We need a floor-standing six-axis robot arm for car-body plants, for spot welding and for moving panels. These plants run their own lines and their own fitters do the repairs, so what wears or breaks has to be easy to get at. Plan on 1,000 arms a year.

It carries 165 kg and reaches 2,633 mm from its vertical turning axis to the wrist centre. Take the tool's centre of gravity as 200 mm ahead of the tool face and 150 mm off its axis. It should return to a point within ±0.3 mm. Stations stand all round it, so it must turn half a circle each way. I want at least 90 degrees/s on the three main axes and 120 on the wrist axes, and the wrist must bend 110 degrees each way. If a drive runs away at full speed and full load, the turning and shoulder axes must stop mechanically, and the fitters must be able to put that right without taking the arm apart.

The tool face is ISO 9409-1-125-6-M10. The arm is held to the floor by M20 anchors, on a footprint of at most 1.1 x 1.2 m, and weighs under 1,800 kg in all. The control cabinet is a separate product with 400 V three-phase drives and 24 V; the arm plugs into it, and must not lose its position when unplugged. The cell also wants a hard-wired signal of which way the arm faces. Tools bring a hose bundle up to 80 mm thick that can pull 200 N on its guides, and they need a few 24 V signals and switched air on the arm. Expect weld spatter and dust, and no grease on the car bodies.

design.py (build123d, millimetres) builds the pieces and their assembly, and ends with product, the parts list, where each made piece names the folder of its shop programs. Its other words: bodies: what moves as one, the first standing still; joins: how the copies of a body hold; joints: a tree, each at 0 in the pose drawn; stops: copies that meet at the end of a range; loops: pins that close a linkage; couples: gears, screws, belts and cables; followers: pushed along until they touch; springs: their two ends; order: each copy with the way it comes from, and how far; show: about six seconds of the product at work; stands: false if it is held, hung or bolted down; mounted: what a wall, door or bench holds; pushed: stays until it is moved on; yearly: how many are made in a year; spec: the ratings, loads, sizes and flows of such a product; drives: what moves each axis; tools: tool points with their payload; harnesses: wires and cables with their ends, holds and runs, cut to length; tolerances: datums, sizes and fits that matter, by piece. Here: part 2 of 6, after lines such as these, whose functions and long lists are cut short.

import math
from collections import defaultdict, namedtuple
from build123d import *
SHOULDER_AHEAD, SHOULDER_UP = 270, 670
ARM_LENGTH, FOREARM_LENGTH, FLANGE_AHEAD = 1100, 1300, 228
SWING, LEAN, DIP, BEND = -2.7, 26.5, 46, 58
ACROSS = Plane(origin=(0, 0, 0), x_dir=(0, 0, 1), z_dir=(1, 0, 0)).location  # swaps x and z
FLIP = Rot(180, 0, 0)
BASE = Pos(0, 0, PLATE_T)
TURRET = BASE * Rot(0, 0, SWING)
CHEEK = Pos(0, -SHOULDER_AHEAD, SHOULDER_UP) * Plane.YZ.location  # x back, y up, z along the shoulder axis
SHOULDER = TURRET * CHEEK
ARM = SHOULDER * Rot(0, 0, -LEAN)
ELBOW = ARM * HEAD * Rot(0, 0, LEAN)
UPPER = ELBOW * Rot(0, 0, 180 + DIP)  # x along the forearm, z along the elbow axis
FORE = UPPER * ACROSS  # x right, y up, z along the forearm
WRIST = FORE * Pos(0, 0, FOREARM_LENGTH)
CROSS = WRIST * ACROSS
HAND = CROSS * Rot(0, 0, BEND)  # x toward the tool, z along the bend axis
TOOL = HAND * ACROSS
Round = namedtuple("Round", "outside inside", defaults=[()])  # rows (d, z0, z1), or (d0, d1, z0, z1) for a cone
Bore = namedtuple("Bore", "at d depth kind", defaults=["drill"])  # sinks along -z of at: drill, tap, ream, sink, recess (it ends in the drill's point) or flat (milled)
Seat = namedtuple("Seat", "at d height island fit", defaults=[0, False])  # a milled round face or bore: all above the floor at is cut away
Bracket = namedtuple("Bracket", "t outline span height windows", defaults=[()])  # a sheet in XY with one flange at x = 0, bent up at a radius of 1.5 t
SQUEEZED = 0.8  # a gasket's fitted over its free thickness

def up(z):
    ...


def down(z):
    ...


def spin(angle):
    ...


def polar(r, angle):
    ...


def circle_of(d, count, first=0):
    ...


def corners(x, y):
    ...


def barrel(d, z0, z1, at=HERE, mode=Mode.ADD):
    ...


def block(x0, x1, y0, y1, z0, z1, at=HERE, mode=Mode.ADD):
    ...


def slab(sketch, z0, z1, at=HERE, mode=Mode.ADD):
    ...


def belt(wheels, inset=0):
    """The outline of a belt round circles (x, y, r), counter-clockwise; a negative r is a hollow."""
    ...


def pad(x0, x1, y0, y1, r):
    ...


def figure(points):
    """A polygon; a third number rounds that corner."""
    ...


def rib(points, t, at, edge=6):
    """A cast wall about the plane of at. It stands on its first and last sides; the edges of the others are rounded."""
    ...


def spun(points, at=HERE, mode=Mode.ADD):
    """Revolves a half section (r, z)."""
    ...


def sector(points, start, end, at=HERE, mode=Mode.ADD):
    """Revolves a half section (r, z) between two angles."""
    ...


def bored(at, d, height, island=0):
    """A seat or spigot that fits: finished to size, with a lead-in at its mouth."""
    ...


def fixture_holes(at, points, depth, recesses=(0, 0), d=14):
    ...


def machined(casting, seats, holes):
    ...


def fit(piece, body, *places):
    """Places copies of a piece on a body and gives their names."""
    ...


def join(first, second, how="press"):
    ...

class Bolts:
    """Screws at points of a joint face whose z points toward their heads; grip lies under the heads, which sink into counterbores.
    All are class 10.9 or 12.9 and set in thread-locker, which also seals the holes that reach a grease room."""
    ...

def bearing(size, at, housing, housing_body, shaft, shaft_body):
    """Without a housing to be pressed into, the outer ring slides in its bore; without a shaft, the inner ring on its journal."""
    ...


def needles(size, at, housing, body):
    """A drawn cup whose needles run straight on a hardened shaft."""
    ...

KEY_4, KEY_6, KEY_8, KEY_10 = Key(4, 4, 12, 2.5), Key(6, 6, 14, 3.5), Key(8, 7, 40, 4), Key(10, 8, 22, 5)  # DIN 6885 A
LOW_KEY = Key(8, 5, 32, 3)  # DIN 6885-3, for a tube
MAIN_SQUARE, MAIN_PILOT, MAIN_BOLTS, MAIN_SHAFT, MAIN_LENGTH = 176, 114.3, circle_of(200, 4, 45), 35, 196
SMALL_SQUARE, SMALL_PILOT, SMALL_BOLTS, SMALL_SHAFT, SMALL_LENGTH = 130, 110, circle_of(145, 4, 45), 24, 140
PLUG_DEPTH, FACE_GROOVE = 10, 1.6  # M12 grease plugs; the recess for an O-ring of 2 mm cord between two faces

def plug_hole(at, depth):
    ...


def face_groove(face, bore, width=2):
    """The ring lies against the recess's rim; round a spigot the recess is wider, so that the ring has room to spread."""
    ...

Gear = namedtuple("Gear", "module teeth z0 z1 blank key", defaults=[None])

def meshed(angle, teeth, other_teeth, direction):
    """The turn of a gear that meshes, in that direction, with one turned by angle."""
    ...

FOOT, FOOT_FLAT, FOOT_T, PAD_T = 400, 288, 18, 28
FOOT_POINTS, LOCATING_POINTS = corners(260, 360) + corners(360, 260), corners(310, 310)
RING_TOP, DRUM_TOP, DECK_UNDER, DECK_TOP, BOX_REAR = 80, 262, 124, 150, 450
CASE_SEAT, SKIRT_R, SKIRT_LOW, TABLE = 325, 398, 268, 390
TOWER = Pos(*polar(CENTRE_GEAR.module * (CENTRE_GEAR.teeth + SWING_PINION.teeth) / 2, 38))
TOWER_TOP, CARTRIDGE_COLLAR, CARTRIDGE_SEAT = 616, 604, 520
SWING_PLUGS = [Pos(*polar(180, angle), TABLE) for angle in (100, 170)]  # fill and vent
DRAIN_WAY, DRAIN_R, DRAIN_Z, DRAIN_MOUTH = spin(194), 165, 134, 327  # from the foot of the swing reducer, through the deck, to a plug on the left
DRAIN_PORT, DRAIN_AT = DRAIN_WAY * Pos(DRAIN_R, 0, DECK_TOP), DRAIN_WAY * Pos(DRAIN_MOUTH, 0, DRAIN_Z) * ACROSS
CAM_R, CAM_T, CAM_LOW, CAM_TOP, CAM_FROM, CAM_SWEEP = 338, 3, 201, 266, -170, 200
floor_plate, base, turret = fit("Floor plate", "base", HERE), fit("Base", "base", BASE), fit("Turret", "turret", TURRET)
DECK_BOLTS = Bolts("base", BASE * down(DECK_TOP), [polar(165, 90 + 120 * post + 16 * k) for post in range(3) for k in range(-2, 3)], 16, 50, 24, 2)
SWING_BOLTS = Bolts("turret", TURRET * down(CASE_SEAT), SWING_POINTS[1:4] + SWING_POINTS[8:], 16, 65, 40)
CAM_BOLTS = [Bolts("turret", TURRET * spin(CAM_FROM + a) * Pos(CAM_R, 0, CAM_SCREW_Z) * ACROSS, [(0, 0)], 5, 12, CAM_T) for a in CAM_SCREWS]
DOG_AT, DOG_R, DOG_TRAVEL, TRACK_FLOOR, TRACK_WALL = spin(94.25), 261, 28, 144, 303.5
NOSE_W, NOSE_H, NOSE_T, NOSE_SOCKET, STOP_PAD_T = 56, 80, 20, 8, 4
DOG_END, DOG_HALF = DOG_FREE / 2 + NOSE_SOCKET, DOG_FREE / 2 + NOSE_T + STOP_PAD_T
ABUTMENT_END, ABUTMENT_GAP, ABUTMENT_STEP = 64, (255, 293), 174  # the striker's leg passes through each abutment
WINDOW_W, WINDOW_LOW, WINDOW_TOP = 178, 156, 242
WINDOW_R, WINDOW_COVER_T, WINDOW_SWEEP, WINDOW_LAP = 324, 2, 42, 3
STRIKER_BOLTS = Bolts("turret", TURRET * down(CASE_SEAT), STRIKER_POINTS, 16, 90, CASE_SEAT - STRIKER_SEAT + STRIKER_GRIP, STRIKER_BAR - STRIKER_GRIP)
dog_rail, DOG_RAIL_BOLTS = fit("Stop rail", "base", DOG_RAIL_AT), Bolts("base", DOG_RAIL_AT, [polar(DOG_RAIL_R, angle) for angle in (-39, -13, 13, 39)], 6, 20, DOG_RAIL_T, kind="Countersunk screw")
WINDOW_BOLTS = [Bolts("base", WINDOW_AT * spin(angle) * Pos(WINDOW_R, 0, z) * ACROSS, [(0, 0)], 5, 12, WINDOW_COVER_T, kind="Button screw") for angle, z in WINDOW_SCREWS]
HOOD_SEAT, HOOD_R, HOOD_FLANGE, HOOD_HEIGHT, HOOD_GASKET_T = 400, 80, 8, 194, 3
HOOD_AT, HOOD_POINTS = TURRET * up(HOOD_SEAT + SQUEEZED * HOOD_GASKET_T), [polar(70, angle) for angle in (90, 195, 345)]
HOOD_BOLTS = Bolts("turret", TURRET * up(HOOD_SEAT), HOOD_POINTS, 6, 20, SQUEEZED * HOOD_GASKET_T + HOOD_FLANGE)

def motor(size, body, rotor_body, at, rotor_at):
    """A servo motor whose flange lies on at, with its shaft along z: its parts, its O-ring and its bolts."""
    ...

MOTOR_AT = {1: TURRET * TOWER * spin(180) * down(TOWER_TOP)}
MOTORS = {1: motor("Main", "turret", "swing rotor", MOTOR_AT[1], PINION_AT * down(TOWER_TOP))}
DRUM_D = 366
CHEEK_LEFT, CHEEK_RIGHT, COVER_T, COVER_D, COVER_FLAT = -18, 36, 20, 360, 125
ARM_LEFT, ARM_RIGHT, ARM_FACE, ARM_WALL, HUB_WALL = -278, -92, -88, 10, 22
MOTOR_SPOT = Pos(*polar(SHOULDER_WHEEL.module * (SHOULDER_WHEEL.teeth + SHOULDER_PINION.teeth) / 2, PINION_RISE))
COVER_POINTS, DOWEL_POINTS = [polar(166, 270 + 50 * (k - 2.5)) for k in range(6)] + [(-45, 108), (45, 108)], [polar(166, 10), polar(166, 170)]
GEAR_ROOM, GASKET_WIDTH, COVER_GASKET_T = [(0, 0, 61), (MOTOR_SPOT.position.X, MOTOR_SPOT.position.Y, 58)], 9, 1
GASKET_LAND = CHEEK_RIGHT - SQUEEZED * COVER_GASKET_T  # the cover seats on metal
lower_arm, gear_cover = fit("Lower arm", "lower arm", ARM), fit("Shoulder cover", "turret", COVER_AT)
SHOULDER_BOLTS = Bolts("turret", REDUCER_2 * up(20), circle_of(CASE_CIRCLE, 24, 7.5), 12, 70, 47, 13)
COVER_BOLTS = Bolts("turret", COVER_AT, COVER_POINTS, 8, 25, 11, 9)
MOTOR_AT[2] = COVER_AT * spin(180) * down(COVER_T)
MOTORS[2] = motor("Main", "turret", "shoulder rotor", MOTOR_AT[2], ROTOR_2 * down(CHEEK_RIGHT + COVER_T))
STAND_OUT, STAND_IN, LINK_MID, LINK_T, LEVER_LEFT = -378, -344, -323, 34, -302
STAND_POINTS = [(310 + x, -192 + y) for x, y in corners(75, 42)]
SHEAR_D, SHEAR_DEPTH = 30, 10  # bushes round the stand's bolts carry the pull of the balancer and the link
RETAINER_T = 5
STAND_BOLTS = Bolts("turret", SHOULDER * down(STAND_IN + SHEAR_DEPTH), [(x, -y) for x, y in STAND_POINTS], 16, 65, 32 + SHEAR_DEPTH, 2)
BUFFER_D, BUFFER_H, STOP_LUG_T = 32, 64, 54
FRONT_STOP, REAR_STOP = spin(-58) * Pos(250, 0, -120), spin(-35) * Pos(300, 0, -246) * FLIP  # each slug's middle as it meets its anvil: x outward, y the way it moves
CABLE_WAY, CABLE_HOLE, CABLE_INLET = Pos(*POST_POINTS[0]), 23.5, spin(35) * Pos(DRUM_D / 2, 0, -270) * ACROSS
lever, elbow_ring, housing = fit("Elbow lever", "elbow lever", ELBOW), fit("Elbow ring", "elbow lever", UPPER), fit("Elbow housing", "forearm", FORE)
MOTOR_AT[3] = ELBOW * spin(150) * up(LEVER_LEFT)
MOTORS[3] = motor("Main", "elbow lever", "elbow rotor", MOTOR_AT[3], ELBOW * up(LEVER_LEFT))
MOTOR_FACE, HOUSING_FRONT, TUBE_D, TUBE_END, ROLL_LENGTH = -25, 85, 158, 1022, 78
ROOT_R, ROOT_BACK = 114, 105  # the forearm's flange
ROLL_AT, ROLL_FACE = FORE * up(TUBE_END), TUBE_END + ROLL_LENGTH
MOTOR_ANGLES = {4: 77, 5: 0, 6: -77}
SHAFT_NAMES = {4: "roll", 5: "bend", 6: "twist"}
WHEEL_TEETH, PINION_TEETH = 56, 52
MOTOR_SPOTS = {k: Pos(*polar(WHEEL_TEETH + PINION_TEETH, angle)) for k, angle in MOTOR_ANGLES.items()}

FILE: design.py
END_PINION = Gear(2, PINION_TEETH, 11, 25, Round([(46, -25, 11), (108, 11, 25)], [(SMALL_SHAFT, -25, 25)]), KEY_8)
MIDDLE_PINION = Gear(2, PINION_TEETH, -7, 7, Round([(46, -25, -7), (108, -7, 7), (46, 7, 25)], [(SMALL_SHAFT, -25, 25)]), KEY_8)
PINION_MID = 21
# The shafts are sawn from stock that is hardened and ground to h6. Rows (d, z0, z1): bores for needle cups, which lie beyond the gears' press fits, and circlip grooves.
# Each is located both ways at one place only: the roll shaft at the forearm's root, the other two in the wrist body, beside their mitre gears.
Shaft = namedtuple("Shaft", "d bore z0 z1 keys seats grooves")
SHAFT_LEAD = (0.4, 1.5)
PILOT_FLOOR, PILOT_CLIP, PILOT_MOUTH = 39, 51, 65  # the twist shaft's bearing ahead of the wrist centre
SHAFTS = {4: Shaft(50, 41, 32, TUBE_END + 48, [(KEY_4, 42), (LOW_KEY, TUBE_END + 29)], [(42, 32, 86)], [(47, 95, 97.15)]),
          5: Shaft(35, 25, 14, 1258, [(KEY_4, 21.8), (KEY_4, 1249)], [(26, 14, 54), (26, 1216, 1258)], [(33, 28, 29.6), (33, ROLL_FACE + 4.4, ROLL_FACE + 6)]),
          6: Shaft(20, 0, -19, FOREARM_LENGTH + 56, [(KEY_6, 2.5), (KEY_6, 1269)], [],
                   [(19, z, z + 1.3) for z in (10, 1258.7, FOREARM_LENGTH + PILOT_FLOOR - 1.3, FOREARM_LENGTH + PILOT_CLIP)])}
ROLL_DRUM = Round([(169.82, -5, 0), (226, 236, 0, 6), (236, 6, 36), (234.4, 36, 36.9), (236, 36.9, 72)], [(66, -5, -2), (72, -2, 6), (184, 6, 46), (225, 46, 72)])
ROLL_CASE = Round([(183.9, 16, 34), (179.2, 34, 38), (183.9, 38, 46), (224, 46, 74)], [(167, 16, 67), (182, 67, 74)])
ROLL_SEAL = Round([(182, 67, 75)], [(165.94, 67, 75)])
ROLL_CARRIER = Round([(166, 16, ROLL_LENGTH), (79.94, ROLL_LENGTH, 83.9)], [(66.2, 16, 49.95), (78.2, 49.95, 60.05), (66.2, 60.05, 73), (56, 73, 75), (62, 75, 83.9)])
ROLL_INPUT = Round([(66, 10, 50), (78, 50, 60), (66, 60, 72)], [(50.03, 10, 49), (40, 49, 72)])
ROLL_PLUGS = [spin(angle) * Pos(118, 0, 14) * ACROSS for angle in (180, 315)]
PAD_X, PAD_Y, POST_STATIONS, FRONT_PADS, LUG_X = 48, 80, (262, 407), 900, 64
STEADY_BUSH, STEADY_STATION = Round([(24.8, -12, -3), (23, -3, 3), (24.8, 3, 12)], [(20.2, -12, 12)]), 636  # halves the twist shaft's span, so that it doesn't whirl; the tube is packed with grease between its seals
STEADY_SPOTS = [spin(angle) * Pos(17.5, 0, STEADY_STATION) * ACROSS for angle in (90, 270)]
HOUSING_PLUGS = [Pos(35, side * 131, 75) for side in (1, -1)]  # each on a flat pad, beside two tapped holes for a hose bracket

forearm, roll_drum = fit("Forearm", "forearm", FORE), fit("Roll drum", "forearm", ROLL_AT)
ROOT_POINTS = circle_of(200, 8, -112.5)[:6]
root_washers = fit("Washer M12", "forearm", *[FORE * Pos(x, y, ROOT_BACK) for x, y in ROOT_POINTS])
FOREARM_BOLTS = Bolts("forearm", FORE * up(HOUSING_FRONT), ROOT_POINTS, 12, 45, ROOT_BACK - HOUSING_FRONT + 2.5)
forearm_o_ring = fit("O-ring 122x2", "forearm", FORE * up(HOUSING_FRONT - FACE_GROOVE / 2))
shafts, shaft_keys, wheels, pinions, PINION_BOLTS = {}, {}, {}, {}, {}
for k, name in SHAFT_NAMES.items():
    shaft = SHAFTS[k]
    rotor_at = FORE * MOTOR_SPOTS[k] * spin(meshed(0, WHEEL_TEETH, PINION_TEETH, MOTOR_ANGLES[k]))
    shafts[k], wheels[k] = fit(f"{name.title()} shaft", f"{name} shaft", FORE), fit(f"{name.title()} wheel", f"{name} shaft", FORE)
    shaft_keys[k] = [fit("Key {}x{}x{}".format(*key), f"{name} shaft", FORE * Pos(shaft.d / 2, 0, z))[0] for key, z in shaft.keys]
    pinions[k] = fit("Middle pinion" if k == 5 else "End pinion", f"{name} rotor", rotor_at * (down if k == 6 else up)(PINION_MID))
    pinions[k] += fit("End washer", f"{name} rotor", rotor_at * up(PINION_MID + 25))
    PINION_BOLTS[k] = Bolts(f"{name} rotor", rotor_at * up(PINION_MID + 24), [(0, 0)], 8, 20, 5)
    MOTOR_AT[k] = FORE * MOTOR_SPOTS[k] * spin({4: -135, 5: -135, 6: 45}[k]) * up(MOTOR_FACE)
    MOTORS[k] = motor("Wrist", "forearm", f"{name} rotor", MOTOR_AT[k], rotor_at * up(MOTOR_FACE))
    join(wheels[k], shafts[k])
tail_bearing = needles("HK2012", FORE * up(-20), housing, "forearm")
roll_bearing = bearing("6010", FORE * up(79), forearm, "forearm", shafts[4], "roll shaft")
roll_retainer, ROLL_RETAINER_BOLTS = fit("Link retainer", "forearm", FORE * down(79)), Bolts("forearm", FORE * down(79), circle_of(95, 4, 45), 6, 20, RETAINER_T, kind="Countersunk screw")
wheel_circlips = {k: fit(f"Circlip {shaft.d}", f"{SHAFT_NAMES[k]} shaft", FORE * up(shaft.grooves[0][1])) for k, shaft in SHAFTS.items()}
roll_seal, drum_seal = fit("Seal 50x72x8", "forearm", FORE * down(108)), fit("Seal 50x72x8", "forearm", ROLL_AT * up(-2))
outer_needles, outer_seal = needles("HK3520", FORE * up(66), shafts[4], "roll shaft"), fit("Seal 35x42x4", "roll shaft", FORE * down(38))
inner_needles = [needles("HK2016", FORE * up(z), shafts[5], "bend shaft") for z in (38, 1216)]
inner_seals, neck_seal = fit("Seal 20x26x4", "bend shaft", FORE * down(20), FORE * up(1252)), fit("Seal 35x62x7", "wrist", ROLL_AT * up(75))
steady, steady_screws = fit("Steady bush", "bend shaft", FORE * up(STEADY_STATION)), fit("Set screw", "bend shaft", *[FORE * at for at in STEADY_SPOTS])
roll_reducer = fit("Roll reducer case", "forearm", ROLL_AT) + fit("Roll reducer carrier", "wrist", ROLL_AT) + fit("Roll reducer input", "roll shaft", ROLL_AT)
roll_reducer += fit("Roll reducer seal", "forearm", ROLL_AT)
roll_o_ring = fit("O-ring 179x3", "forearm", ROLL_AT * up(36))
ROLL_BOLTS = Bolts("forearm", ROLL_AT, circle_of(204, 16, 11.25), 10, 90, 64, 10)
housing_plugs = fit("Drain plug", "forearm", *[FORE * at for at in HOUSING_PLUGS])
roll_plugs = fit("Grease plug", "forearm", *[ROLL_AT * at for at in ROLL_PLUGS])
for pair in [(roll_seal, forearm), (drum_seal, roll_drum), (outer_seal, shafts[4]), (inner_seals, shafts[5]), (inner_seals[1:], shafts[5]), (neck_seal, roll_reducer[1:])]:
    join(*pair)

# ================================================================ layout: wrist (z along the bend axis; in the nose, along the tool axis)
NECK_D, NECK_FACE, BARREL_LEFT, BARREL_RIGHT = 102, ROLL_FACE - FOREARM_LENGTH, -74, 52
FORK_LEFT, FORK_SHOULDER, FORK_IN, CASE_IN, CASE_FLOOR, CASE_TOP = -130, -100, -78, 53, 65, 92
NOSE_D, NOSE_SEAT, NOSE_END, TWIST_FACE, GASKET_T, LID_T = 180, 180, 207, 212, 0.5, 3
NECK_SPACER = Round([(79.8, 0, 46)], [(70, 0, 46)])
MITRE_SPACER = Round([(44, 0, 46)], [(35.2, 0, 46)])  # one between the neck bearings, one behind the mitre gear
BEND_CASE = Round([(164, -138, -136.5), (161, -136.5, -133.5), (164, -133.5, -132), (200, -132, FORK_SHOULDER), (159.9, FORK_SHOULDER, -94), (155.2, -94, -90), (159.9, -90, -80)], [(20.2, -138, -132), (147, -132, -80)])
BEND_SEAL = Round([(159, -80, -75)], [(145.94, -80, -75)])
BEND_CARRIER = Round([(146, -131, BARREL_LEFT), (79.94, BARREL_LEFT, -68)], [(45, -131, -68)])
BEND_INPUT = Round([(20, -138, -131.9), (44, -131.9, -60), (35, -60, -42)])
BEND_COVER = Round([(90, 150, -162, -158), (150, 190, -158, -151), (190, 210, -151, -144), (210, 216, -144, -138), (216, -138, -132)], [(0, -162, -152), (110, 164.1, -152, -147), (164.1, -147, -132)])
TWIST_CASE = Round([(125.9, 168, 173), (123, 173, 176), (125.9, 176, NOSE_SEAT), (168, NOSE_SEAT, 208)], [(113, 168, 191), (125, 191, 208)])
TWIST_CARRIER = Round([(112, 168, 192), (124, 192, TWIST_FACE), (49.94, TWIST_FACE, 216)], [(30.2, 168, 191.95), (40.2, 191.95, 204.05), (0, 204.05, 216)])
TWIST_CLIP = 147.15  # the mitre gear slides onto the reducer's input, on a key and behind a circlip
TWIST_INPUT = Round([(19.94, 143, TWIST_CLIP - 1.3), (19, TWIST_CLIP - 1.3, TWIST_CLIP), (19.94, TWIST_CLIP, 166), (30, 166, 192), (40, 192, 204)])
OUTPUT_FLANGE = Round([(160, TWIST_FACE, FLANGE_AHEAD)], [(50, TWIST_FACE, 220), (80, 220, FLANGE_AHEAD)])  # ISO 9409-1-125-6-M10
TOOL_DISC = Round([(79.96, 222, FLANGE_AHEAD), (186, 214, FLANGE_AHEAD, 238), (272, 238, 246)], [(63, 222, 246)])
TOOL_DOWEL = Pos(*polar(62.5, 90))
DRIVE_GEAR = Gear(2, 42, 72, 86, Round([(29, 68, 72), (88, 72, 86)], [(19.97, 68, 86)]), KEY_6)
IDLER_GEAR = Gear(2, 24, 72, 86, Round([(36, 65.3, 72), (52, 72, 86)], [(26, 65.3, 86)]))
DRIVEN_GEAR = Gear(2, 36, 72, 86, Round([(29, 68, 72), (76, 72, 86)], [(19.97, 68, 86)]), KEY_6)
IDLER = Pos(DRIVE_GEAR.teeth + IDLER_GEAR.teeth, 0)
LAYSHAFT = IDLER * Pos(IDLER_GEAR.teeth + DRIVEN_GEAR.teeth, 0)
IDLER_PIN = Round([(16.05, 54, CASE_FLOOR), (20, CASE_FLOOR, 86.3), (32, 86.3, 90)])
CROSS_SHAFT = Round([(20, 22, 86), (19, 86, 87.3), (20, 87.3, 90)])
CROSS_KEYS = (31, 77)
CARTRIDGE_NOSE = 59  # it passes through the fork's bearing, which floats on the journal behind it
FORK_SEAL_TOP = CASE_FLOOR + 5  # a lip seal above that bearing runs on the cartridge's collar and closes the gear case
CARTRIDGE_TOP = FORK_SEAL_TOP + 1
# The nose is ground. Its press fit closes the seat inside it onto the lower bearing, which slides in on the bench.
CROSS_CARTRIDGE = Round([(CARTRIDGE_NOSE + 0.08, 40, 55), (59.96, 55, CASE_FLOOR), (65, CASE_FLOOR, CASE_FLOOR + 1), (70, CASE_FLOOR + 1, FORK_SEAL_TOP), (70, 69, FORK_SEAL_TOP, CARTRIDGE_TOP)],
                        [(42.04, 40, 52), (37, 52, 56), (42, 56, CARTRIDGE_TOP)])
LID_WHEELS = [(154, 14, 30), (92, 0, 67), (0, 0, 68), (92, 0, 67), (154, -14, 30)]
LID_POINTS = [(x, side * y) for x, y in [(172, 26), (100, 57), (10, 58), (-51, 29)] for side in (1, -1)]
BODY_PLUGS = [Pos(x, 70, -8) * Rot(-90, 0, 0) for x in (-28, 32)]
FORK_PLUG = Pos(120, -62, 12) * Rot(90, -40, 0)
DRIVE_TURN = 190 - BEND
IDLER_TURN = meshed(DRIVE_TURN, DRIVE_GEAR.teeth, IDLER_GEAR.teeth, 0)
DRIVEN_TURN = meshed(IDLER_TURN, IDLER_GEAR.teeth, DRIVEN_GEAR.teeth, 0)
BEND_INPUT_AT, TWIST_INPUT_AT = CROSS * spin(7.5), TOOL * spin(10 - DRIVEN_TURN)
CROSS_AT = {"cross shaft": HAND * spin(DRIVE_TURN), "layshaft": HAND * LAYSHAFT * spin(DRIVEN_TURN)}

wrist_body, fork, neck_spacer = fit("Wrist body", "wrist", WRIST), fit("Wrist fork", "hand", HAND), fit("Neck spacer", "wrist", FORE * up(ROLL_FACE + 27))
NECK_BOLTS = Bolts("wrist", FORE * up(ROLL_FACE), circle_of(136, 12, 15), 10, 30, 12)
mitre_spacers = fit("Mitre spacer", "bend shaft", *[FORE * up(ROLL_FACE + z) for z in (27, 94)])
neck_circlip = fit("Circlip 35", "bend shaft", FORE * down(ROLL_FACE + 6))
body_o_rings = fit("O-ring 80x2", "wrist", WRIST * up(NECK_FACE + FACE_GROOVE / 2), CROSS * up(BARREL_LEFT + FACE_GROOVE / 2))
neck_bearings = [bearing("6307", FORE * up(ROLL_FACE + z), None, "wrist", shafts[5], "bend shaft") for z in (6, 73)]  # held between the carrier's spigot and a shoulder
bend_reducer = fit("Bend reducer case", "hand", HAND) + fit("Bend reducer carrier", "wrist", CROSS) + fit("Bend reducer input", "bend input", BEND_INPUT_AT)
bend_reducer += fit("Bend reducer seal", "hand", HAND)
bend_o_ring, bend_cover = fit("O-ring 155x3", "hand", HAND * up(-92)), fit("Bend cover", "hand", HAND)
cover_o_ring = fit("O-ring 161x2", "hand", HAND * up(-135))
bend_mitres = fit("Large mitre gear", "bend shaft", WRIST * FLIP) + fit("Large mitre gear", "bend input", BEND_INPUT_AT * FLIP)
bend_key = fit("Key 4x4x12", "bend input", BEND_INPUT_AT * Pos(17.5, 0, -51))
BARREL_BOLTS = Bolts("wrist", CROSS * down(BARREL_LEFT), circle_of(116, 12, 15), 10, 60, 46, 11)
BEND_BOLTS = Bolts("hand", HAND * down(FORK_SHOULDER), circle_of(181, 12, 15), 8, 35, 22, 10)
DOME_BOLTS = Bolts("hand", HAND * down(-132), circle_of(184, 6), 5, 16, 8, 14)
twist_reducer = fit("Twist reducer case", "hand", TOOL) + fit("Twist reducer carrier", "flange", TOOL) + fit("Twist reducer input", "twist input", TWIST_INPUT_AT)
twist_o_ring, twist_key = fit("O-ring 123x2", "hand", TOOL * up(174.5)), fit("Key 6x6x14", "twist input", TWIST_INPUT_AT * Pos(10, 0, 157))
twist_mitres = fit("Small mitre gear", "twist shaft", WRIST * FLIP) + fit("Small mitre gear", "twist input", TWIST_INPUT_AT * up(LAYSHAFT.position.X))
mitre_circlip = fit("Circlip 20", "twist shaft", FORE * down(SHAFTS[6].grooves[1][2]))
bend_shims = fit("Shim 35x45", "bend shaft", WRIST * up(-60)) + fit("Shim 35x45", "bend input", BEND_INPUT_AT * up(-60))
twist_shims = fit("Shim 20x26", "twist shaft", WRIST * up(-40)) + fit("Shim 20x26", "twist input", TWIST_INPUT_AT * down(LAYSHAFT.position.X + 40))
pilot_bearing = bearing("6004", WRIST * up(PILOT_FLOOR), wrist_body, "wrist", shafts[6], "twist shaft")
pilot_circlips = fit("Circlip 20", "twist shaft", WRIST * down(PILOT_FLOOR), WRIST * up(PILOT_CLIP))
bore_circlip, pilot_cap = fit("Bore circlip", "wrist", WRIST * up(PILOT_CLIP)), fit("Sealing cap", "wrist", WRIST * down(PILOT_MOUTH))
cross = {}
for (body, at), holder, holder_body, gear in zip(CROSS_AT.items(), (wrist_body, fork), ("wrist", "hand"), ("Drive gear", "Driven gear")):
    cartridge, shaft = fit("Cross cartridge", holder_body, at), fit("Cross shaft", body, at)
    cross[body] = dict(cartridge=cartridge, shaft=shaft, mitre=fit("Small mitre gear", body, at), gear=fit(gear, body, at), circlip=fit("Circlip 20", body, at * up(86)),
                       keys=fit("Key 6x6x14", body, *[at * Pos(10, 0, z) for z in CROSS_KEYS]), shim=fit("Shim 20x26", body, at * down(40)),
                       bearings=[bearing("6004", at * up(z), seat, holder_body, shaft, body) for z, seat in ((40, None), (56, cartridge))])
    for pair in [(cartridge, holder), (cross[body]["mitre"], shaft), (cross[body]["gear"], shaft)]:
        join(*pair)
twist_circlip = fit("Circlip 20", "twist input", TWIST_INPUT_AT * down(TWIST_CLIP))
fork_bearing, fork_seal = bearing("6812", HAND * up(55), fork, "hand", None, "wrist"), fit("Seal 70x78x5", "hand", HAND * up(CASE_FLOOR))
idler, idler_pin = fit("Idler gear", "idler", HAND * IDLER * spin(IDLER_TURN)), fit("Idler pin", "hand", HAND * IDLER)
idler_needles = needles("HK2016", HAND * IDLER * up(69), idler, "idler")
LID_AT = HAND * up(CASE_TOP + SQUEEZED * GASKET_T)
gasket, lid = fit("Gear case gasket", "hand", HAND * up(CASE_TOP)), fit("Gear case lid", "hand", LID_AT)
LID_BOLTS = Bolts("hand", HAND * up(CASE_TOP), LID_POINTS, 5, 12, SQUEEZED * GASKET_T + LID_T, kind="Button screw")
TWIST_BOLTS = Bolts("hand", TOOL * up(NOSE_SEAT), circle_of(149, 8, 22.5), 8, 30, 19, 9)
output_flange, tool_disc = fit("Output flange", "flange", TOOL), fit("Tool disc", "flange", TOOL)
FLANGE_BOLTS = Bolts("flange", TOOL * up(TWIST_FACE), circle_of(102, 12, 15), 8, 20, 7, 9)
DISC_BOLTS = Bolts("flange", TOOL * up(FLANGE_AHEAD), circle_of(125, 6), 10, 20, 7, 11)
tool_dowel = fit("Dowel 10x20", "flange", TOOL * TOOL_DOWEL * up(FLANGE_AHEAD - 10))
body_plugs, fork_plug = fit("Grease plug", "wrist", *[WRIST * at for at in BODY_PLUGS]), fit("Grease plug", "hand", HAND * FORK_PLUG)
for pair in [(bend_mitres, shafts[5]), (bend_mitres[1:], bend_reducer[2:]), (twist_mitres, shafts[6]), (idler_pin, fork), (tool_dowel, output_flange),
             (pilot_cap, wrist_body), (fork_seal, fork)]:
    join(*pair)

# ================================================================ layout: fittings
# Connector plate and battery board behind the base
PANEL = BASE * Pos(0, BOX_REAR, 76) * Rot(-90, 0, 180)
PANEL_W, PANEL_H, PANEL_T, HATCH_W, HATCH_H, HATCH_X = 360, 136, 6, 86, 122, 23
POWER_SOCKET, SIGNAL_SOCKET = (130, 112), (83, 65)  # screw pitch and cut-out length of heavy-duty bulkhead housings, sizes 24 B and 10 B
SOCKET_SIZES, SOCKET_CUT = (POWER_SOCKET, SIGNAL_SOCKET, SIGNAL_SOCKET), 35
SOCKET_X = (-100, 123)  # in one row, with the hatch between them, so that each hood's lever and a hand have room
BOARD_W, BOARD_H, BOARD_T, BOARD_POINTS, STANDOFF = 70, 86, 1.6, corners(30, 38), 10
HATCH_AT = PANEL * Pos(HATCH_X, 0, PANEL_T)
BOARD_AT = HATCH_AT * down(-STANDOFF)
panel, board = fit("Connector plate", "base", PANEL), fit("Battery board", "base", BOARD_AT)
PANEL_BOLTS = Bolts("base", PANEL, corners(PANEL_W / 2 - 10, PANEL_H / 2 - 10), 6, 16, PANEL_T)
hatch, HATCH_BOLTS = fit("Battery hatch", "base", HATCH_AT), Bolts("base", HATCH_AT, corners(30, 53), 4, 10, PANEL_T)
standoffs = fit("Standoff M3x10", "base", *[BOARD_AT * Pos(x, y, -STANDOFF) for x, y in BOARD_POINTS])
BOARD_BOLTS = Bolts("base", BOARD_AT, BOARD_POINTS, 3, 6, BOARD_T)
SOCKET_MAST = Bracket(8, [(236, -30), (236, -50, 4), (296, -50, 6), (296, 50, 6), (236, 50, 4), (236, 30)], (-30, 30), 46, [(266, SOCKET_CUT, SIGNAL_SOCKET[1])])
MAST_AT = TURRET * Plane(origin=(208, 240, TOWER_TOP - 4), x_dir=(0, 0, 1), z_dir=(0, 1, 0)).location
SOCKET_AT = [PANEL * Pos(x, 0, PANEL_T) * spin(90) for x in SOCKET_X] + [MAST_AT * Pos(266, 0) * FLIP]
mast, MAST_BOLTS = fit("Socket mast", "turret", MAST_AT), Bolts("turret", MAST_AT * ACROSS, [(32, -18), (32, 18)], 6, 16, SOCKET_MAST.t)
sockets = [fit(f"{kind} socket", body, at) for kind, body, at in zip(("Power", "Signal", "User"), ("base", "base", "turret"), SOCKET_AT)]
SOCKET_BOLTS = [Bolts(body, at, corners(16, pitch / 2), 4, 8, 4) for (pitch, _), body, at in zip(SOCKET_SIZES, ("base", "base", "turret"), SOCKET_AT)]

# Zone switches on the base
SWITCH_BRACKET = Bracket(6, [(62, -20, 4), (62, 20, 4)], (-20, 20), 52)
SWITCH_R, SWITCH_PIVOT, SWITCH_LEVER, SWITCH_ROLLER = 396, 74, 42, 18
# Each lever stands upright, and its roller runs under the zone cam's edge, which holds it swung by 26 degrees. Off the cam it springs straight
SWITCH_SWUNG = math.degrees(math.acos((CAM_LOW - 0.1 - SWITCH_ROLLER / 2 - RING_TOP - SWITCH_PIVOT) / SWITCH_LEVER))
SWITCH_OUTLET = Pos(-8, 20, -15) * Rot(-90, 0, 0)
SWITCH_WAYS = [spin(angle) * Pos(SWITCH_R, 0, 48) * ACROSS for angle in (-130, -8)]
GROMMET = Round([(12.06, -17, -1), (17, -1, 1.5)], [(6, -17, 1.5)])
SWITCH_AT = [BASE * spin(angle) * Plane(origin=(SWITCH_R, 0, RING_TOP), x_dir=(0, 0, 1), z_dir=(-1, 0, 0)).location for angle in (-149, -40)]
switch_brackets, switches = fit("Switch bracket", "base", *SWITCH_AT), fit("Limit switch", "base", *SWITCH_AT)
switch_levers = fit("Limit switch lever", "base", *[at * Pos(SWITCH_PIVOT, 0) * spin(side * SWITCH_SWUNG) for at, side in zip(SWITCH_AT, (-1, 1))])
BRACKET_BOLTS = [Bolts("base", at * ACROSS, [(26, 0), (42, 0)], 6, 16, SWITCH_BRACKET.t) for at in SWITCH_AT]
grommets = [fit("Grommet", "base", BASE * at) for at in SWITCH_WAYS]
for grommet in grommets:
    join(grommet, base)
SWITCH_BOLTS = [Bolts("base", at * FLIP, [(26, -12), (52, 12)], 5, 30, 24) for at in SWITCH_AT]

# Hose guides: a rail on posts over the forearm, a rail along the lower arm, and a ring each at the elbow and the shoulder
RAIL_D, RAIL_BORE, CLAMP_RISE, RING_RISE, RING_D, RING_BORE = 32, 26, 45, 84, 154, 96
CLAMP_POINTS, RING_POINTS, RING_SWIVEL = corners(32, 24), [(-27, 0), (27, 0)], 20
POST_D, POST_TOP, SHELF_T = 16, 187, 8
POST_SPOTS = [(x, -z) for x in (-PAD_X, PAD_X) for z in POST_STATIONS]
TOPSIDE = Rot(-90, 0, 0)  # z up from the forearm
RAIL_PLATE_AT = FORE * TOPSIDE * up(POST_TOP)
RAIL_STATION, RAIL_CORNER, RAIL_ACROSS, RAIL_ALONG, RAIL_LIFT = 310, -235, 405, 610, 8.5
CORNER_AT = RAIL_PLATE_AT * Pos(RAIL_CORNER, -RAIL_STATION, SHELF_T + CLAMP_RISE) * Rot(-RAIL_LIFT, 0, 0)
ARM_RAIL_AT, ARM_RAIL_LENGTH = ARM * Pos(-150, 176, ARM_LEFT - CLAMP_RISE) * spin(73), 500
CLAMPS_AT = [RAIL_PLATE_AT * Pos(0, -RAIL_STATION, SHELF_T), CORNER_AT * Pos(0, -425, CLAMP_RISE) * spin(90) * FLIP,
             ARM_RAIL_AT * Pos(145, 0) * down(CLAMP_RISE), ARM_RAIL_AT * Pos(440, 0) * Rot(-20, 0, 0) * up(-CLAMP_RISE)]
RINGS_AT = [CLAMPS_AT[1] * FLIP * spin(90), CLAMPS_AT[3] * FLIP * spin(RING_SWIVEL), SHOULDER * Pos(48, 90) * spin(90) * down(STAND_OUT)]
MOTOR_GUARD = Bracket(8, [(42, 4), (42, -158, 4), (136, -158, 4), (436, 386, 6), (400, 436, 6), (244, 153), (215, 100)], (4, 100), 48)
GUARD_AT = ELBOW * spin(-30) * Plane(origin=(95, 0, LEVER_LEFT), x_dir=(0, 0, -1), z_dir=(1, 0, 0)).location
LUG_RING_AT, LUG_POINTS = GUARD_AT * Pos(470, 326) * spin(151) * FLIP, [(90, -18), (90, 18)]
rail_posts = fit("Rail post", "forearm", *[FORE * TOPSIDE * Pos(x, y, PAD_Y) for x, y in POST_SPOTS])
post_studs = fit("Stud M8x25", "forearm", *[FORE * TOPSIDE * Pos(x, y, PAD_Y + 12) for x, y in POST_SPOTS])
rail_plate, RAIL_PLATE_BOLTS = fit("Rail plate", "forearm", RAIL_PLATE_AT), Bolts("forearm", RAIL_PLATE_AT, POST_SPOTS, 8, 20, SHELF_T)
cross_rail, side_rail, arm_rail = fit("Cross rail", "forearm", CORNER_AT), fit("Side rail", "forearm", CORNER_AT * spin(-90) * FLIP), fit("Arm rail", "lower arm", ARM_RAIL_AT * ACROSS)
RAIL_PLUG = Round([(RAIL_BORE + 0.08, -14, 0), (RAIL_D, 0, 4)], [(20, -14, 0), (0, 0, 4)])
RAIL_ENDS = [(cross_rail, "forearm", CORNER_AT * ACROSS * up(RAIL_ACROSS)), (side_rail, "forearm", CORNER_AT * spin(-90) * ACROSS * up(RAIL_ALONG)),
             (arm_rail, "lower arm", ARM_RAIL_AT * ACROSS * FLIP), (arm_rail, "lower arm", ARM_RAIL_AT * ACROSS * up(ARM_RAIL_LENGTH))]
rail_plugs = [fit("Rail plug", body, at) for _, body, at in RAIL_ENDS]
for end_plug, (rail, _, _) in zip(rail_plugs, RAIL_ENDS):
    join(end_plug, rail)
CLAMP_BODIES, RING_BODIES = ("forearm", "forearm", "lower arm", "lower arm"), ("forearm", "lower arm", "turret")
tube_clamps = [fit("Tube clamp", body, at) for body, at in zip(CLAMP_BODIES, CLAMPS_AT)]
PINCH_BOLTS = [Bolts(body, at * Pos(0, -1.5, 72) * Rot(-90, 0, 0), [(-16, 0), (16, 0)], 8, 25, 14) for body, at in zip(CLAMP_BODIES, CLAMPS_AT)]
CLAMP_FOOT_BOLTS = {k: Bolts(CLAMP_BODIES[k], CLAMPS_AT[k], CLAMP_POINTS, 6, 20, 12) for k in (0, 2)}
guide_rings = [fit("Guide ring", body, at) for body, at in zip(RING_BODIES, RINGS_AT)]
GUIDE_BOLTS = [Bolts(body, at, RING_POINTS, 6, 16, 8) for body, at in zip(RING_BODIES, RINGS_AT)]
motor_guard, GUARD_BOLTS = fit("Motor guard", "elbow lever", GUARD_AT), Bolts("elbow lever", GUARD_AT * ACROSS, [(32, y) for y in (-16, -52, -88)], 8, 20, MOTOR_GUARD.t)
lug_ring, LUG_BOLTS = fit("Guide ring with lug", "elbow lever", LUG_RING_AT), Bolts("elbow lever", LUG_RING_AT, LUG_POINTS, 6, 16, 8)
ELBOW_SOCKET_AT, ELBOW_SOCKET_TOP, ELBOW_SOCKET_ENTRY = GUARD_AT * Pos(116, 0, MOTOR_GUARD.t), 53, Pos(0, 42, 24) * TOPSIDE  # the wrist harness plugs in behind the guard
elbow_socket, ELBOW_SOCKET_BOLTS = fit("Elbow socket", "elbow lever", ELBOW_SOCKET_AT), Bolts("elbow lever", ELBOW_SOCKET_AT, corners(44, 20), 5, 12, 5)
join(cross_rail, side_rail, "weld")  # a MIG seam round the mitre
for clamp, rail in zip(tube_clamps, (cross_rail, side_rail, arm_rail, arm_rail)):
    join(clamp, rail, "clamp")

# Shelf for the tool's junction box and valve, right of the elbow
VALVE_SHELF = Bracket(8, [(24, -66), (24, -78, 4), (162, -78, 4), (162, 30), (212, 30, 4), (212, 112, 4), (26, 112, 4), (26, 2)], (-66, 2), 70)
SHELF_X = 192
SHELF_AT = FORE * Pos(SHELF_X, -43) * TOPSIDE
BOX_AT, VALVE_AT = SHELF_AT * Pos(94, -22, VALVE_SHELF.t), SHELF_AT * Pos(154, 74, VALVE_SHELF.t)
shelf, SHELF_BOLTS = fit("Valve shelf", "forearm", SHELF_AT), Bolts("forearm", SHELF_AT * ACROSS, [(30, 46), (58, 46), (58, 16)], 6, 20, VALVE_SHELF.t)
junction_box, BOX_BOLTS = fit("Junction box", "forearm", BOX_AT), Bolts("forearm", BOX_AT, corners(42, 46), 5, 16, 8)
EXHAUST_PORT = Bore(Pos(-48, -5, 28) * ACROSS * FLIP, 12, 14, "tap")
silencer = fit("Silencer", "forearm", VALVE_AT * EXHAUST_PORT.at)
valve, VALVE_BOLTS = fit("Valve block", "forearm", VALVE_AT), Bolts("forearm", VALVE_AT, [(-40, 30), (40, 30)], 5, 16, 8)

# Buffer and warning plate on the lower arm's front, zero mark on the elbow reducer
FRONT_SLOPE = math.degrees(math.atan2(52, 463))
ARM_FRONT = Pos(-130, 237) * spin(-FRONT_SLOPE) * Plane(origin=(-30, 0, 0), x_dir=(0, 0, 1), z_dir=(-1, 0, 0)).location
BUFFER_AT, SIGN_AT = ARM_FRONT * Pos(-170, 30), ARM_FRONT * Pos(-182, 428)
buffer, sign = fit("Buffer", "lower arm", ARM * BUFFER_AT), fit("Warning plate", "lower arm", ARM * SIGN_AT)
MARK_AT = ELBOW * spin(171) * Pos(DRUM_D / 2 - 2, 0, -108) * ACROSS
zero_mark, MARK_BOLTS = fit("Zero mark", "elbow lever", MARK_AT), Bolts("elbow lever", MARK_AT, [(0, -16), (0, 16)], 4, 8, 3)
join(sign, lower_arm, "glue")

# Harness clips: (body, place of the screw, bundle), with the bundle along y
ARM_BACK = Pos(130, 237) * spin(FRONT_SLOPE) * Plane(origin=(30, 0, 0), x_dir=(0, 0, -1), z_dir=(1, 0, 0)).location

CLIPS = {"base": ("base", BASE * Pos(-23, 230) * down(DECK_UNDER), 24),
         "cheek": ("turret", SHOULDER * Pos(244, 90) * spin(10) * down(-62), 20),
         "tower": ("turret", TURRET * Pos(260, 0, TOWER_TOP - 4) * spin(-90), 16),
         "hub": ("lower arm", ARM * ARM_BACK * Pos(148, 30) * spin(-15), 20),  # it points the shoulder's bight away from the rear stop
         "low": ("lower arm", ARM * ARM_BACK * Pos(205, 190), 20),
         "high": ("lower arm", ARM * ARM_BACK * Pos(205, 400) * spin(-15), 20),  # it and the lever's clip point along the loop, which winds round the arm's head
         "lever": ("elbow lever", ELBOW * spin(55) * Pos(DRUM_D / 2 + 16, 0, -278) * ACROSS * spin(-15), 20)}
GLANDS = {"inlet": ("elbow lever", ELBOW * CABLE_INLET), "outlet": ("forearm", UPPER * CABLE_WAY * up(-62))}
glands = {name: fit("Cable gland", body, at) for name, (body, at) in GLANDS.items()}
RISER_AT = HOOD_AT * up(HOOD_HEIGHT)
riser_gland = fit("Hood gland", "turret", RISER_AT)
clips = {name: fit(f"P-clip {d}", body, at) for name, (body, at, d) in CLIPS.items()}
EARTHS = {"plate": ("base", PANEL * Pos(SOCKET_X[0], -38) * FLIP), "base": ("base", BASE * Pos(45, 200) * spin(90) * down(DECK_UNDER)),
          "arm": ("lower arm", ARM * ARM_BACK * Pos(165, 310) * spin(-90))}  # ring lugs on bare spots; the other links are earthed by their motors' flanges
earth_washers = {name: fit("Lock washer M6", body, at * up(1)) for name, (body, at) in EARTHS.items()}
EARTH_BOLTS = {name: Bolts(body, at, [(0, 0)], 6, 8, 1.7) for name, (body, at) in EARTHS.items()}
CLIP_BOLTS = {name: Bolts(body, at, [(0, 0)], 6, 10, 2) for name, (body, at, d) in CLIPS.items()}


def tapped(frame, *joints, depth=None):
    return [hole for bolts in joints for hole in bolts.tapped(frame, depth)]


def clear(frame, *joints):
    return [hole for bolts in joints for hole in bolts.clear(frame)]


def shortened(holes, depth):
    return [hole._replace(depth=min(hole.depth, depth)) for hole in holes]


def countersunk(frame, bolts):
    return clear(frame, bolts) + [Bore(hole.at, 2.25 * bolts.d, 0, "sink") for hole in clear(frame, bolts)]


# ================================================================ castings: each as cast, then its seats and holes
STOCK = 3
SWING_PIN, SHOULDER_PIN = spin(90) * up(255) * ACROSS, Pos(*polar(157.5, 60))  # at zero, a 6 mm gauge pin passes both links of these axes


def abutment(side):
    """Its face lies flat against the end of the dog."""
    (inner, outer), top = ABUTMENT_GAP, TRACK_FLOOR + NOSE_H
    section = [(234, 140), (310, 140), (310, top), (outer, top, 2), (outer, ABUTMENT_STEP, 3), (inner, ABUTMENT_STEP, 3), (inner, top, 2), (234, top, 2)]
    with BuildPart() as piece:
        sector(section, *sorted([side * DOG_TRAVEL, side * ABUTMENT_END]), DOG_AT)
        block(0, 400, -DOG_HALF, DOG_HALF, 100, 300, DOG_AT * spin(side * DOG_TRAVEL), Mode.SUBTRACT)
    return piece.part


def base_casting():
    box, land = PANEL_W / 2 + 10, WINDOW_SWEEP / 2 + 1
    with BuildPart() as piece:
        slab(figure([p for x, y in corners(1, 1) for p in [(x * FOOT, y * FOOT_FLAT, 12), (x * FOOT_FLAT, y * FOOT, 12)][:: x * y]]), -STOCK, PAD_T + 2)
        for angle in range(0, 360, 90):  # the foot steps down between its corner pads
            slab(figure([(-180, FOOT_T, 8), (180, FOOT_T, 8), (200, 38), (-200, 38)]), 300, 420, spin(angle) * Plane.XZ.location, Mode.SUBTRACT)
        spun([(0, 0), (396, 0), (394, RING_TOP, 6), (324, RING_TOP, 8), (320, DRUM_TOP, 4), (306, DRUM_TOP, 4), (303, 144, 10), (222, 144, 4), (212, 156), (0, 156)])
        with BuildPart():  # connector box
            slab(pad(-box, box, -STOCK, 150, 12), 240, BOX_REAR, Rot(90, 180, 0))
            barrel(624, -10, 160, mode=Mode.SUBTRACT)
        spun([(0, -STOCK), (381, -STOCK), (379, 66, 8), (309, 66, 8), (306, DECK_UNDER, 12), (47, DECK_UNDER), (47, 160), (0, 160)], mode=Mode.SUBTRACT)
        slab(pad(-105, 105, 20, 123, 10), 250, BOX_REAR, Rot(90, 180, 0), Mode.SUBTRACT)
        slab(pad(13 - box, box - 13, 11, 137, 8), 335, BOX_REAR - 16, Rot(90, 180, 0), Mode.SUBTRACT)
        slab(pad(26 - box, box - 26, 20, 123, 14), 400, BOX_REAR, Rot(90, 180, 0), Mode.SUBTRACT)
        for angle in (0, 45, 135, 180, 225, 270, 315):  # ribs under the deck
            slab(figure([(195, 126), (330, 12), (384, 12), (384, 70), (312, 70), (312, 126)]), -6, 6, spin(angle) * Plane.XZ.location)
        slab(pad(-3, 3, 70, RING_TOP + 2, 1.5), 318, 392, spin(-10) * Plane.YZ.location)  # a rib across the ring, and the rating plate's pad
        slab(pad(-34, 34, 122, 194, 4), 314, 324, spin(-8) * Plane.YZ.location)
        barrel(30, DRAIN_R - 15 - DRAIN_MOUTH, 0, DRAIN_AT)
        sector([(250, TRACK_FLOOR), (TRACK_WALL, TRACK_FLOOR, 1), (TRACK_WALL, 170), (250, 170)], -ABUTMENT_END + 4, ABUTMENT_END - 4, DOG_AT, Mode.SUBTRACT)  # the stop dog's track and window
        add([abutment(1), abutment(-1)])
        sector([(316, 146), (WINDOW_R, 146), (WINDOW_R, WINDOW_TOP + 5), (316, WINDOW_TOP + 5)], -land, land, DOG_AT)
        slab(pad(-WINDOW_W / 2, WINDOW_W / 2, WINDOW_LOW, WINDOW_TOP, 4), 280, 330, DOG_AT * Plane.YZ.location, Mode.SUBTRACT)
    return piece.part


BASE_SEATS = [Seat(down(0), 1000, 4), Seat(down(134), 109, 11), bored(up(DECK_TOP), 390, 6), face_groove(up(DECK_TOP), 122), face_groove(DRAIN_PORT, 20), bored(up(133), 100, 15.4)]
BASE_FIXTURE = [Bore(Pos(x, y, RING_TOP), 10, 15, "tap") for x, y in [polar(360, angle) for angle in (-22, 22, 158, 202)]]
BASE_HOLES = ([Bore(Pos(x, y, PAD_T + 2), d, depth, kind) for x, y in FOOT_POINTS for d, depth, kind in ((44, 2, "flat"), (22, PAD_T + 2, "drill"))]
              + [Bore(Pos(x, y, PAD_T + 2), 25, PAD_T + 2) for x, y in LOCATING_POINTS] + [Bore(at, 12, 20) for at in SWITCH_WAYS]
              + [Bore(DRAIN_AT, 14, DRAIN_MOUTH - DRAIN_R + 4, "recess"), Bore(DRAIN_AT, 16, 18, "tap"), Bore(DRAIN_PORT, 10, DECK_TOP - DRAIN_Z)]
              + [Bore(SWING_PIN * up(321), 6, 16, "ream"), Bore(spin(-84) * Pos(395, 0, 60) * ACROSS, 7, 8, "recess")]
              + clear(BASE, DECK_BOLTS) + tapped(BASE, PANEL_BOLTS, DOG_RAIL_BOLTS, *WINDOW_BOLTS, CLIP_BOLTS["base"], EARTH_BOLTS["base"]) + tapped(BASE, *BRACKET_BOLTS, depth=15))


def make_base():
    return machined(base_casting(), BASE_SEATS, BASE_FIXTURE + BASE_HOLES)


STEP_FRONT, STEP_TOP, TOWER_FRONT, TOWER_BACK, TOWER_LEFT, TOWER_WALL, RIM_TOP = -95, 488, -30, 290, 80, 13, TABLE + 16
SKIRT_SIDE = [(0, SKIRT_LOW), (SKIRT_R + 1, SKIRT_LOW, 3), (SKIRT_R - 8, 634), (0, 634)]  # one drafted wall runs from the skirt's edge up gusset, rim and tower
GUSSET_T, GUSSET_AT = 22, Pos(30, -334, TABLE) * spin(9) * Plane.XZ.location
GUSSET = [(-20, -8), (320, -8), (320, RIM_TOP - TABLE), (208, RIM_TOP - TABLE, 40), (26, 208, 20), (-20, 208)]


def tower_room():
    wall = TOWER_WALL
    with BuildPart() as room:
        side = [(STEP_FRONT + wall, TABLE), (TOWER_BACK + 30, TABLE), (TOWER_BACK + 30, TOWER_TOP - 4 - wall), (TOWER_FRONT + wall, TOWER_TOP - 4 - wall, 8),
                (TOWER_FRONT + wall, STEP_TOP - wall, 16), (STEP_FRONT + wall, STEP_TOP - wall, 6)]
        slab(figure(side), TOWER_LEFT + wall, 420, Plane.YZ.location)
        barrel(2 * (SKIRT_R - 6 - wall), 0, 700, mode=Mode.INTERSECT)
        slab(pad(20 + wall, 170 - wall, 410 + wall, 600 - wall, 10), 300, SKIRT_R + 1 - wall, Plane.YZ.location)
    return room.part


def turret_tray():
    """The hollow between cheek, gusset, rim and step, coved all round."""
    back = [(GUSSET_AT * Pos(x, 0, -GUSSET_T / 2 - 0.5)).position for x in (-30, 400)]
    with BuildPart() as tray:
        slab(figure([*[(p.X, p.Y) for p in back], (420, STEP_FRONT), (0, STEP_FRONT)]), TABLE, RIM_TOP + 1)
        block(CHEEK_RIGHT - STOCK, 420, -420, 0, TABLE, 500, mode=Mode.INTERSECT)
        barrel(2 * (SKIRT_R - 16), TABLE, 500, mode=Mode.INTERSECT)
        fillet(tray.edges().filter_by(Axis.Z), 20)
        fillet(tray.edges().group_by(Axis.Z)[0], 14)
    return tray.part


def turret_body():
    """Skirt, table, gusset, rim, step and tower as one blended solid."""
    with BuildPart() as piece:
        side = [(STEP_FRONT, TABLE - 8), (TOWER_BACK + 30, TABLE - 8), (TOWER_BACK + 30, TABLE), (TOWER_BACK, TABLE, 16), (TOWER_BACK, TOWER_TOP - 4, 12),
                (TOWER_FRONT, TOWER_TOP - 4, 14), (TOWER_FRONT, STEP_TOP, 14), (STEP_FRONT, STEP_TOP, 12)]
        slab(figure(side), TOWER_LEFT, 420, Plane.YZ.location)
        slab(figure([(STEP_FRONT, TABLE), (-72, TABLE), (-72, STEP_TOP, 8), (STEP_FRONT, STEP_TOP, 12)]), 30, TOWER_LEFT, Plane.YZ.location)
        block(-420, 420, -420, 420, SKIRT_LOW, TABLE)
        add(rib(GUSSET, GUSSET_T, GUSSET_AT))
        foot = [(-260, -8), (30, -8), (30, 0), (GUSSET_T / 2, 0, 9), (GUSSET_T / 2, 9.5), (0, 9.5), (0, RIM_TOP - TABLE), (-260, RIM_TOP - TABLE)]
        with BuildPart():  # the cove between ledge and gusset, and the rim behind it
            slab(figure(foot), -440, 20, GUSSET_AT * Rot(0, -90, 0))
            block(20, 420, -420, STEP_FRONT, 0, 500, mode=Mode.INTERSECT)
        spun(SKIRT_SIDE, spin(90), Mode.INTERSECT)
        wall = piece.faces().filter_by(GeomType.CONE).sort_by(SortBy.AREA)[-1]
        fillet([edge for edge in wall.edges() if edge.bounding_box().min.Z > TABLE - 1], 5)
        add(turret_tray(), mode=Mode.SUBTRACT)
    return piece.part


def anvil_face(stop, *ends):
    return [((stop * Pos(x, BUFFER_H / 2)).position.X, (stop * Pos(x, BUFFER_H / 2)).position.Y, 3) for x in ends]


def turret_casting():
    u, v, _ = MOTOR_SPOT.position
    foot = TABLE - SHOULDER_UP
    with BuildPart() as piece:
        add(turret_body())
        spun([(0, SKIRT_LOW), (386, SKIRT_LOW), (383, 376, 6), (57, 376), (57, TABLE), (0, TABLE)], mode=Mode.SUBTRACT)
        spun([(52, HOOD_SEAT), (HOOD_R + 3, HOOD_SEAT, 2), (HOOD_R + 6, TABLE), (HOOD_R + 6, 385), (356, 385), (356, 376), (344, 376, 6), (341, 250), (326, 250),
              (324, 376, 6), (290, 376, 6), (288, CASE_SEAT - STOCK), (227, CASE_SEAT - STOCK), (227, 376, 6), (57, 376), (57, 385), (52, 385)])
        slab(pad(20, 170, 410, 600, 10), 300, SKIRT_R + 1, Plane.YZ.location)  # a flat to stand on in the mill
        add(tower_room(), mode=Mode.SUBTRACT)
        slab(pad(-70, 70, SKIRT_LOW + 4, TABLE - 8, 8), -SKIRT_R - 1, -388, Plane.YZ.location)  # a flat to stand on in the mill
        barrel(138, CASE_SEAT + 2, TOWER_TOP - 8, TOWER)  # column round the pinion shaft
        barrel(454, 300, 376, mode=Mode.SUBTRACT)
        slab(pad(-90, 90, -90, 90, 20), TOWER_TOP - 24, TOWER_TOP + STOCK, TOWER)
        spun([(0, 339), (54, 339), (54, CARTRIDGE_SEAT), (47, CARTRIDGE_SEAT), (47, 700), (0, 700)], TOWER, Mode.SUBTRACT)
        with BuildPart() as cheek:
            slab(belt([(-72, foot - 4, 8), (184, foot - 4, 8), (216, -190, 20), (216, v - 20, 20), (u, v, 188), (0, 0, 192), (-190, foot + 20, -110)]), CHEEK_LEFT + STOCK, CHEEK_RIGHT - STOCK, CHEEK)
            fillet(cheek.faces().filter_by(Plane.YZ).edges(), 5)
        slab(pad(u - 24, u + 24, v + 170, v + 188.2, 2), -13, 31, CHEEK)  # the sprue is cut off this pad
        barrel(370, CHEEK_LEFT - STOCK, 0, CHEEK)
        slab(figure([(9, 0), (-9, 0), (-9, -14, 8), (-44, -46), (-44, -72), (-32, -72), (9, -26, 10)]), -11, 11, TURRET.inverse() * CLIPS["cheek"][1] * Rot(90, 0, 0))  # horn for the harness clip
        spun([(150, 30), (182, 30), (181, CHEEK_RIGHT + STOCK), (152, CHEEK_RIGHT + STOCK)], CHEEK * MOTOR_SPOT)
        slab(figure([polar(165, angle) for angle in range(34, 147, 28)]), 30, CHEEK_RIGHT + STOCK, CHEEK * MOTOR_SPOT)
        slab(belt(GEAR_ROOM, -GASKET_WIDTH - 1), 30, CHEEK_RIGHT + STOCK, CHEEK)
        barrel(294, -30, 0, CHEEK, Mode.SUBTRACT)
        slab(belt(GEAR_ROOM), 10, 45, CHEEK, Mode.SUBTRACT)
        slab(belt([GEAR_ROOM[0], (u, v, 50)], 0.5), -30, 10, CHEEK, Mode.SUBTRACT)
        slab(pad(286, 368, RIM_TOP + 3, 474, 4), 90, 99, Plane.XZ.location)  # pads on the step and above it
        slab(pad(286, 380, 504, 596, 4), 25, 33, Plane.XZ.location)
        slab(figure([*anvil_face(FRONT_STOP, -24, 44), (210, -232), (236, -180, 6), (236, -96, 4)]), FRONT_STOP.position.Z - 32, 0, CHEEK)  # anvils
        slab(figure([*anvil_face(REAR_STOP, 32, -32), (160, -180, 6), (136, foot - 2), (258, foot - 2)]), REAR_STOP.position.Z - 34, REAR_STOP.position.Z + 34, CHEEK)
        slab(figure([(140, foot - 2), (236, foot - 2), (236, -170), (200, -216)]), REAR_STOP.position.Z + 34, -92, CHEEK)  # a rib ties the front anvil's free end to the table
        slab(pad(195, 425, foot - 12, -112, 10), STAND_IN + 4, -308, CHEEK)  # lug for the link stand
        for y in (-62, 142):
            slab(figure([(-310, TABLE - 2), (-230, TABLE - 2), (-310, 500)]), -y - 8, -y + 8, Plane.XZ.location)
        for point in STAND_POINTS:
            barrel(60, STAND_IN - STOCK, -320, CHEEK * Pos(*point))
    return piece.part


TURRET_SEATS = [Seat(down(CASE_SEAT), 584, 4), bored(down(341), 460, 16), bored(down(388), 120, 12), Seat(down(CAM_TOP + 1), 2 * CAM_R + 40, 18, 2 * CAM_R),
                Seat(TOWER * up(TOWER_TOP), 244, 4), bored(TOWER * up(CARTRIDGE_COLLAR), MAIN_PILOT, TOWER_TOP - CARTRIDGE_COLLAR),
                bored(TOWER * up(CARTRIDGE_SEAT - 1), 100, CARTRIDGE_COLLAR - CARTRIDGE_SEAT + 1),
                *[Seat(CHEEK * Pos(x, y, GASKET_LAND), 174, 4) for x, y, _ in GEAR_ROOM], Seat(CHEEK * MOTOR_SPOT * up(CHEEK_RIGHT), 368, 4),
                Seat(CHEEK * down(CHEEK_LEFT), 374, 4), bored(CHEEK * down(3), 300, 21),
                *[seat for p in STAND_POINTS for seat in (Seat(CHEEK * Pos(*p) * down(STAND_IN), 64, 4), bored(CHEEK * Pos(*p) * down(STAND_IN + SHEAR_DEPTH), SHEAR_D, SHEAR_DEPTH))]]
TURRET_FIXTURE = ([Bore(Pos(x, -64, 488), 10, 14, "tap") for x in (300, 356)] + fixture_holes(up(TABLE), [(300, -64), (356, -64), (-215, 215), (-215, -215), (0, 305)], 15)
                  + fixture_holes(CHEEK * MOTOR_SPOT * up(CHEEK_RIGHT + STOCK), [(-60, 150), (60, 150), (136, 0)], 54, (10, 10), 18))
TURRET_HOLES = (tapped(TURRET, SWING_BOLTS, STRIKER_BOLTS, SHOULDER_BOLTS, COVER_BOLTS, HOOD_BOLTS, CLIP_BOLTS["cheek"]) + tapped(TURRET, MOTORS[1][2], depth=24) + tapped(TURRET, STAND_BOLTS, depth=26)
                + [plug_hole(at, 14) for at in SWING_PLUGS] + [Bore(SWING_PIN * up(CAM_R), 6, 13, "ream")]
                + tapped(TURRET, *CAM_BOLTS, MAST_BOLTS, CLIP_BOLTS["tower"], depth=13) + [Bore(CHEEK * MOTOR_SPOT * Pos(x, y, CHEEK_RIGHT), 10, 10, "ream") for x, y in DOWEL_POINTS])


def make_turret():
    return machined(turret_casting(), TURRET_SEATS, TURRET_FIXTURE + TURRET_HOLES)


ARM_SIDE = [(0, 0, 165), (130, 237, 30), (67.3, 795, 30), (-62, 805, 20), (-108, 768, 14), (-137.6, 706.7, -30), (-130, 237, 30)]
ARM_FLARE, HUB_END, TAPER_END = -322, 215, 400
# The neck's front and back sweep into the flanks of the head's drum, and carry its bearing seat on both sides
ARM_NECK = [(812, -256, -101, -79, 90, 16), (865, -250, -134, -92, 98, 20), (920, -249, -157, -120, 120, 14), (960, -249, -159, -147, 147, 10), (1000, -249, -159, -167, 167, 8),
            (1050, -249, -159, -179, 179, 8)]  # y, left, right, front, back, corner
NECK_ROOM = [(805, -240, -116, -60, 72, 10), (865, -236, -149, -76, 82, 10), (920, -235, -173, -100, 100, 10), (960, -235, -175, -120, 120, 10)]
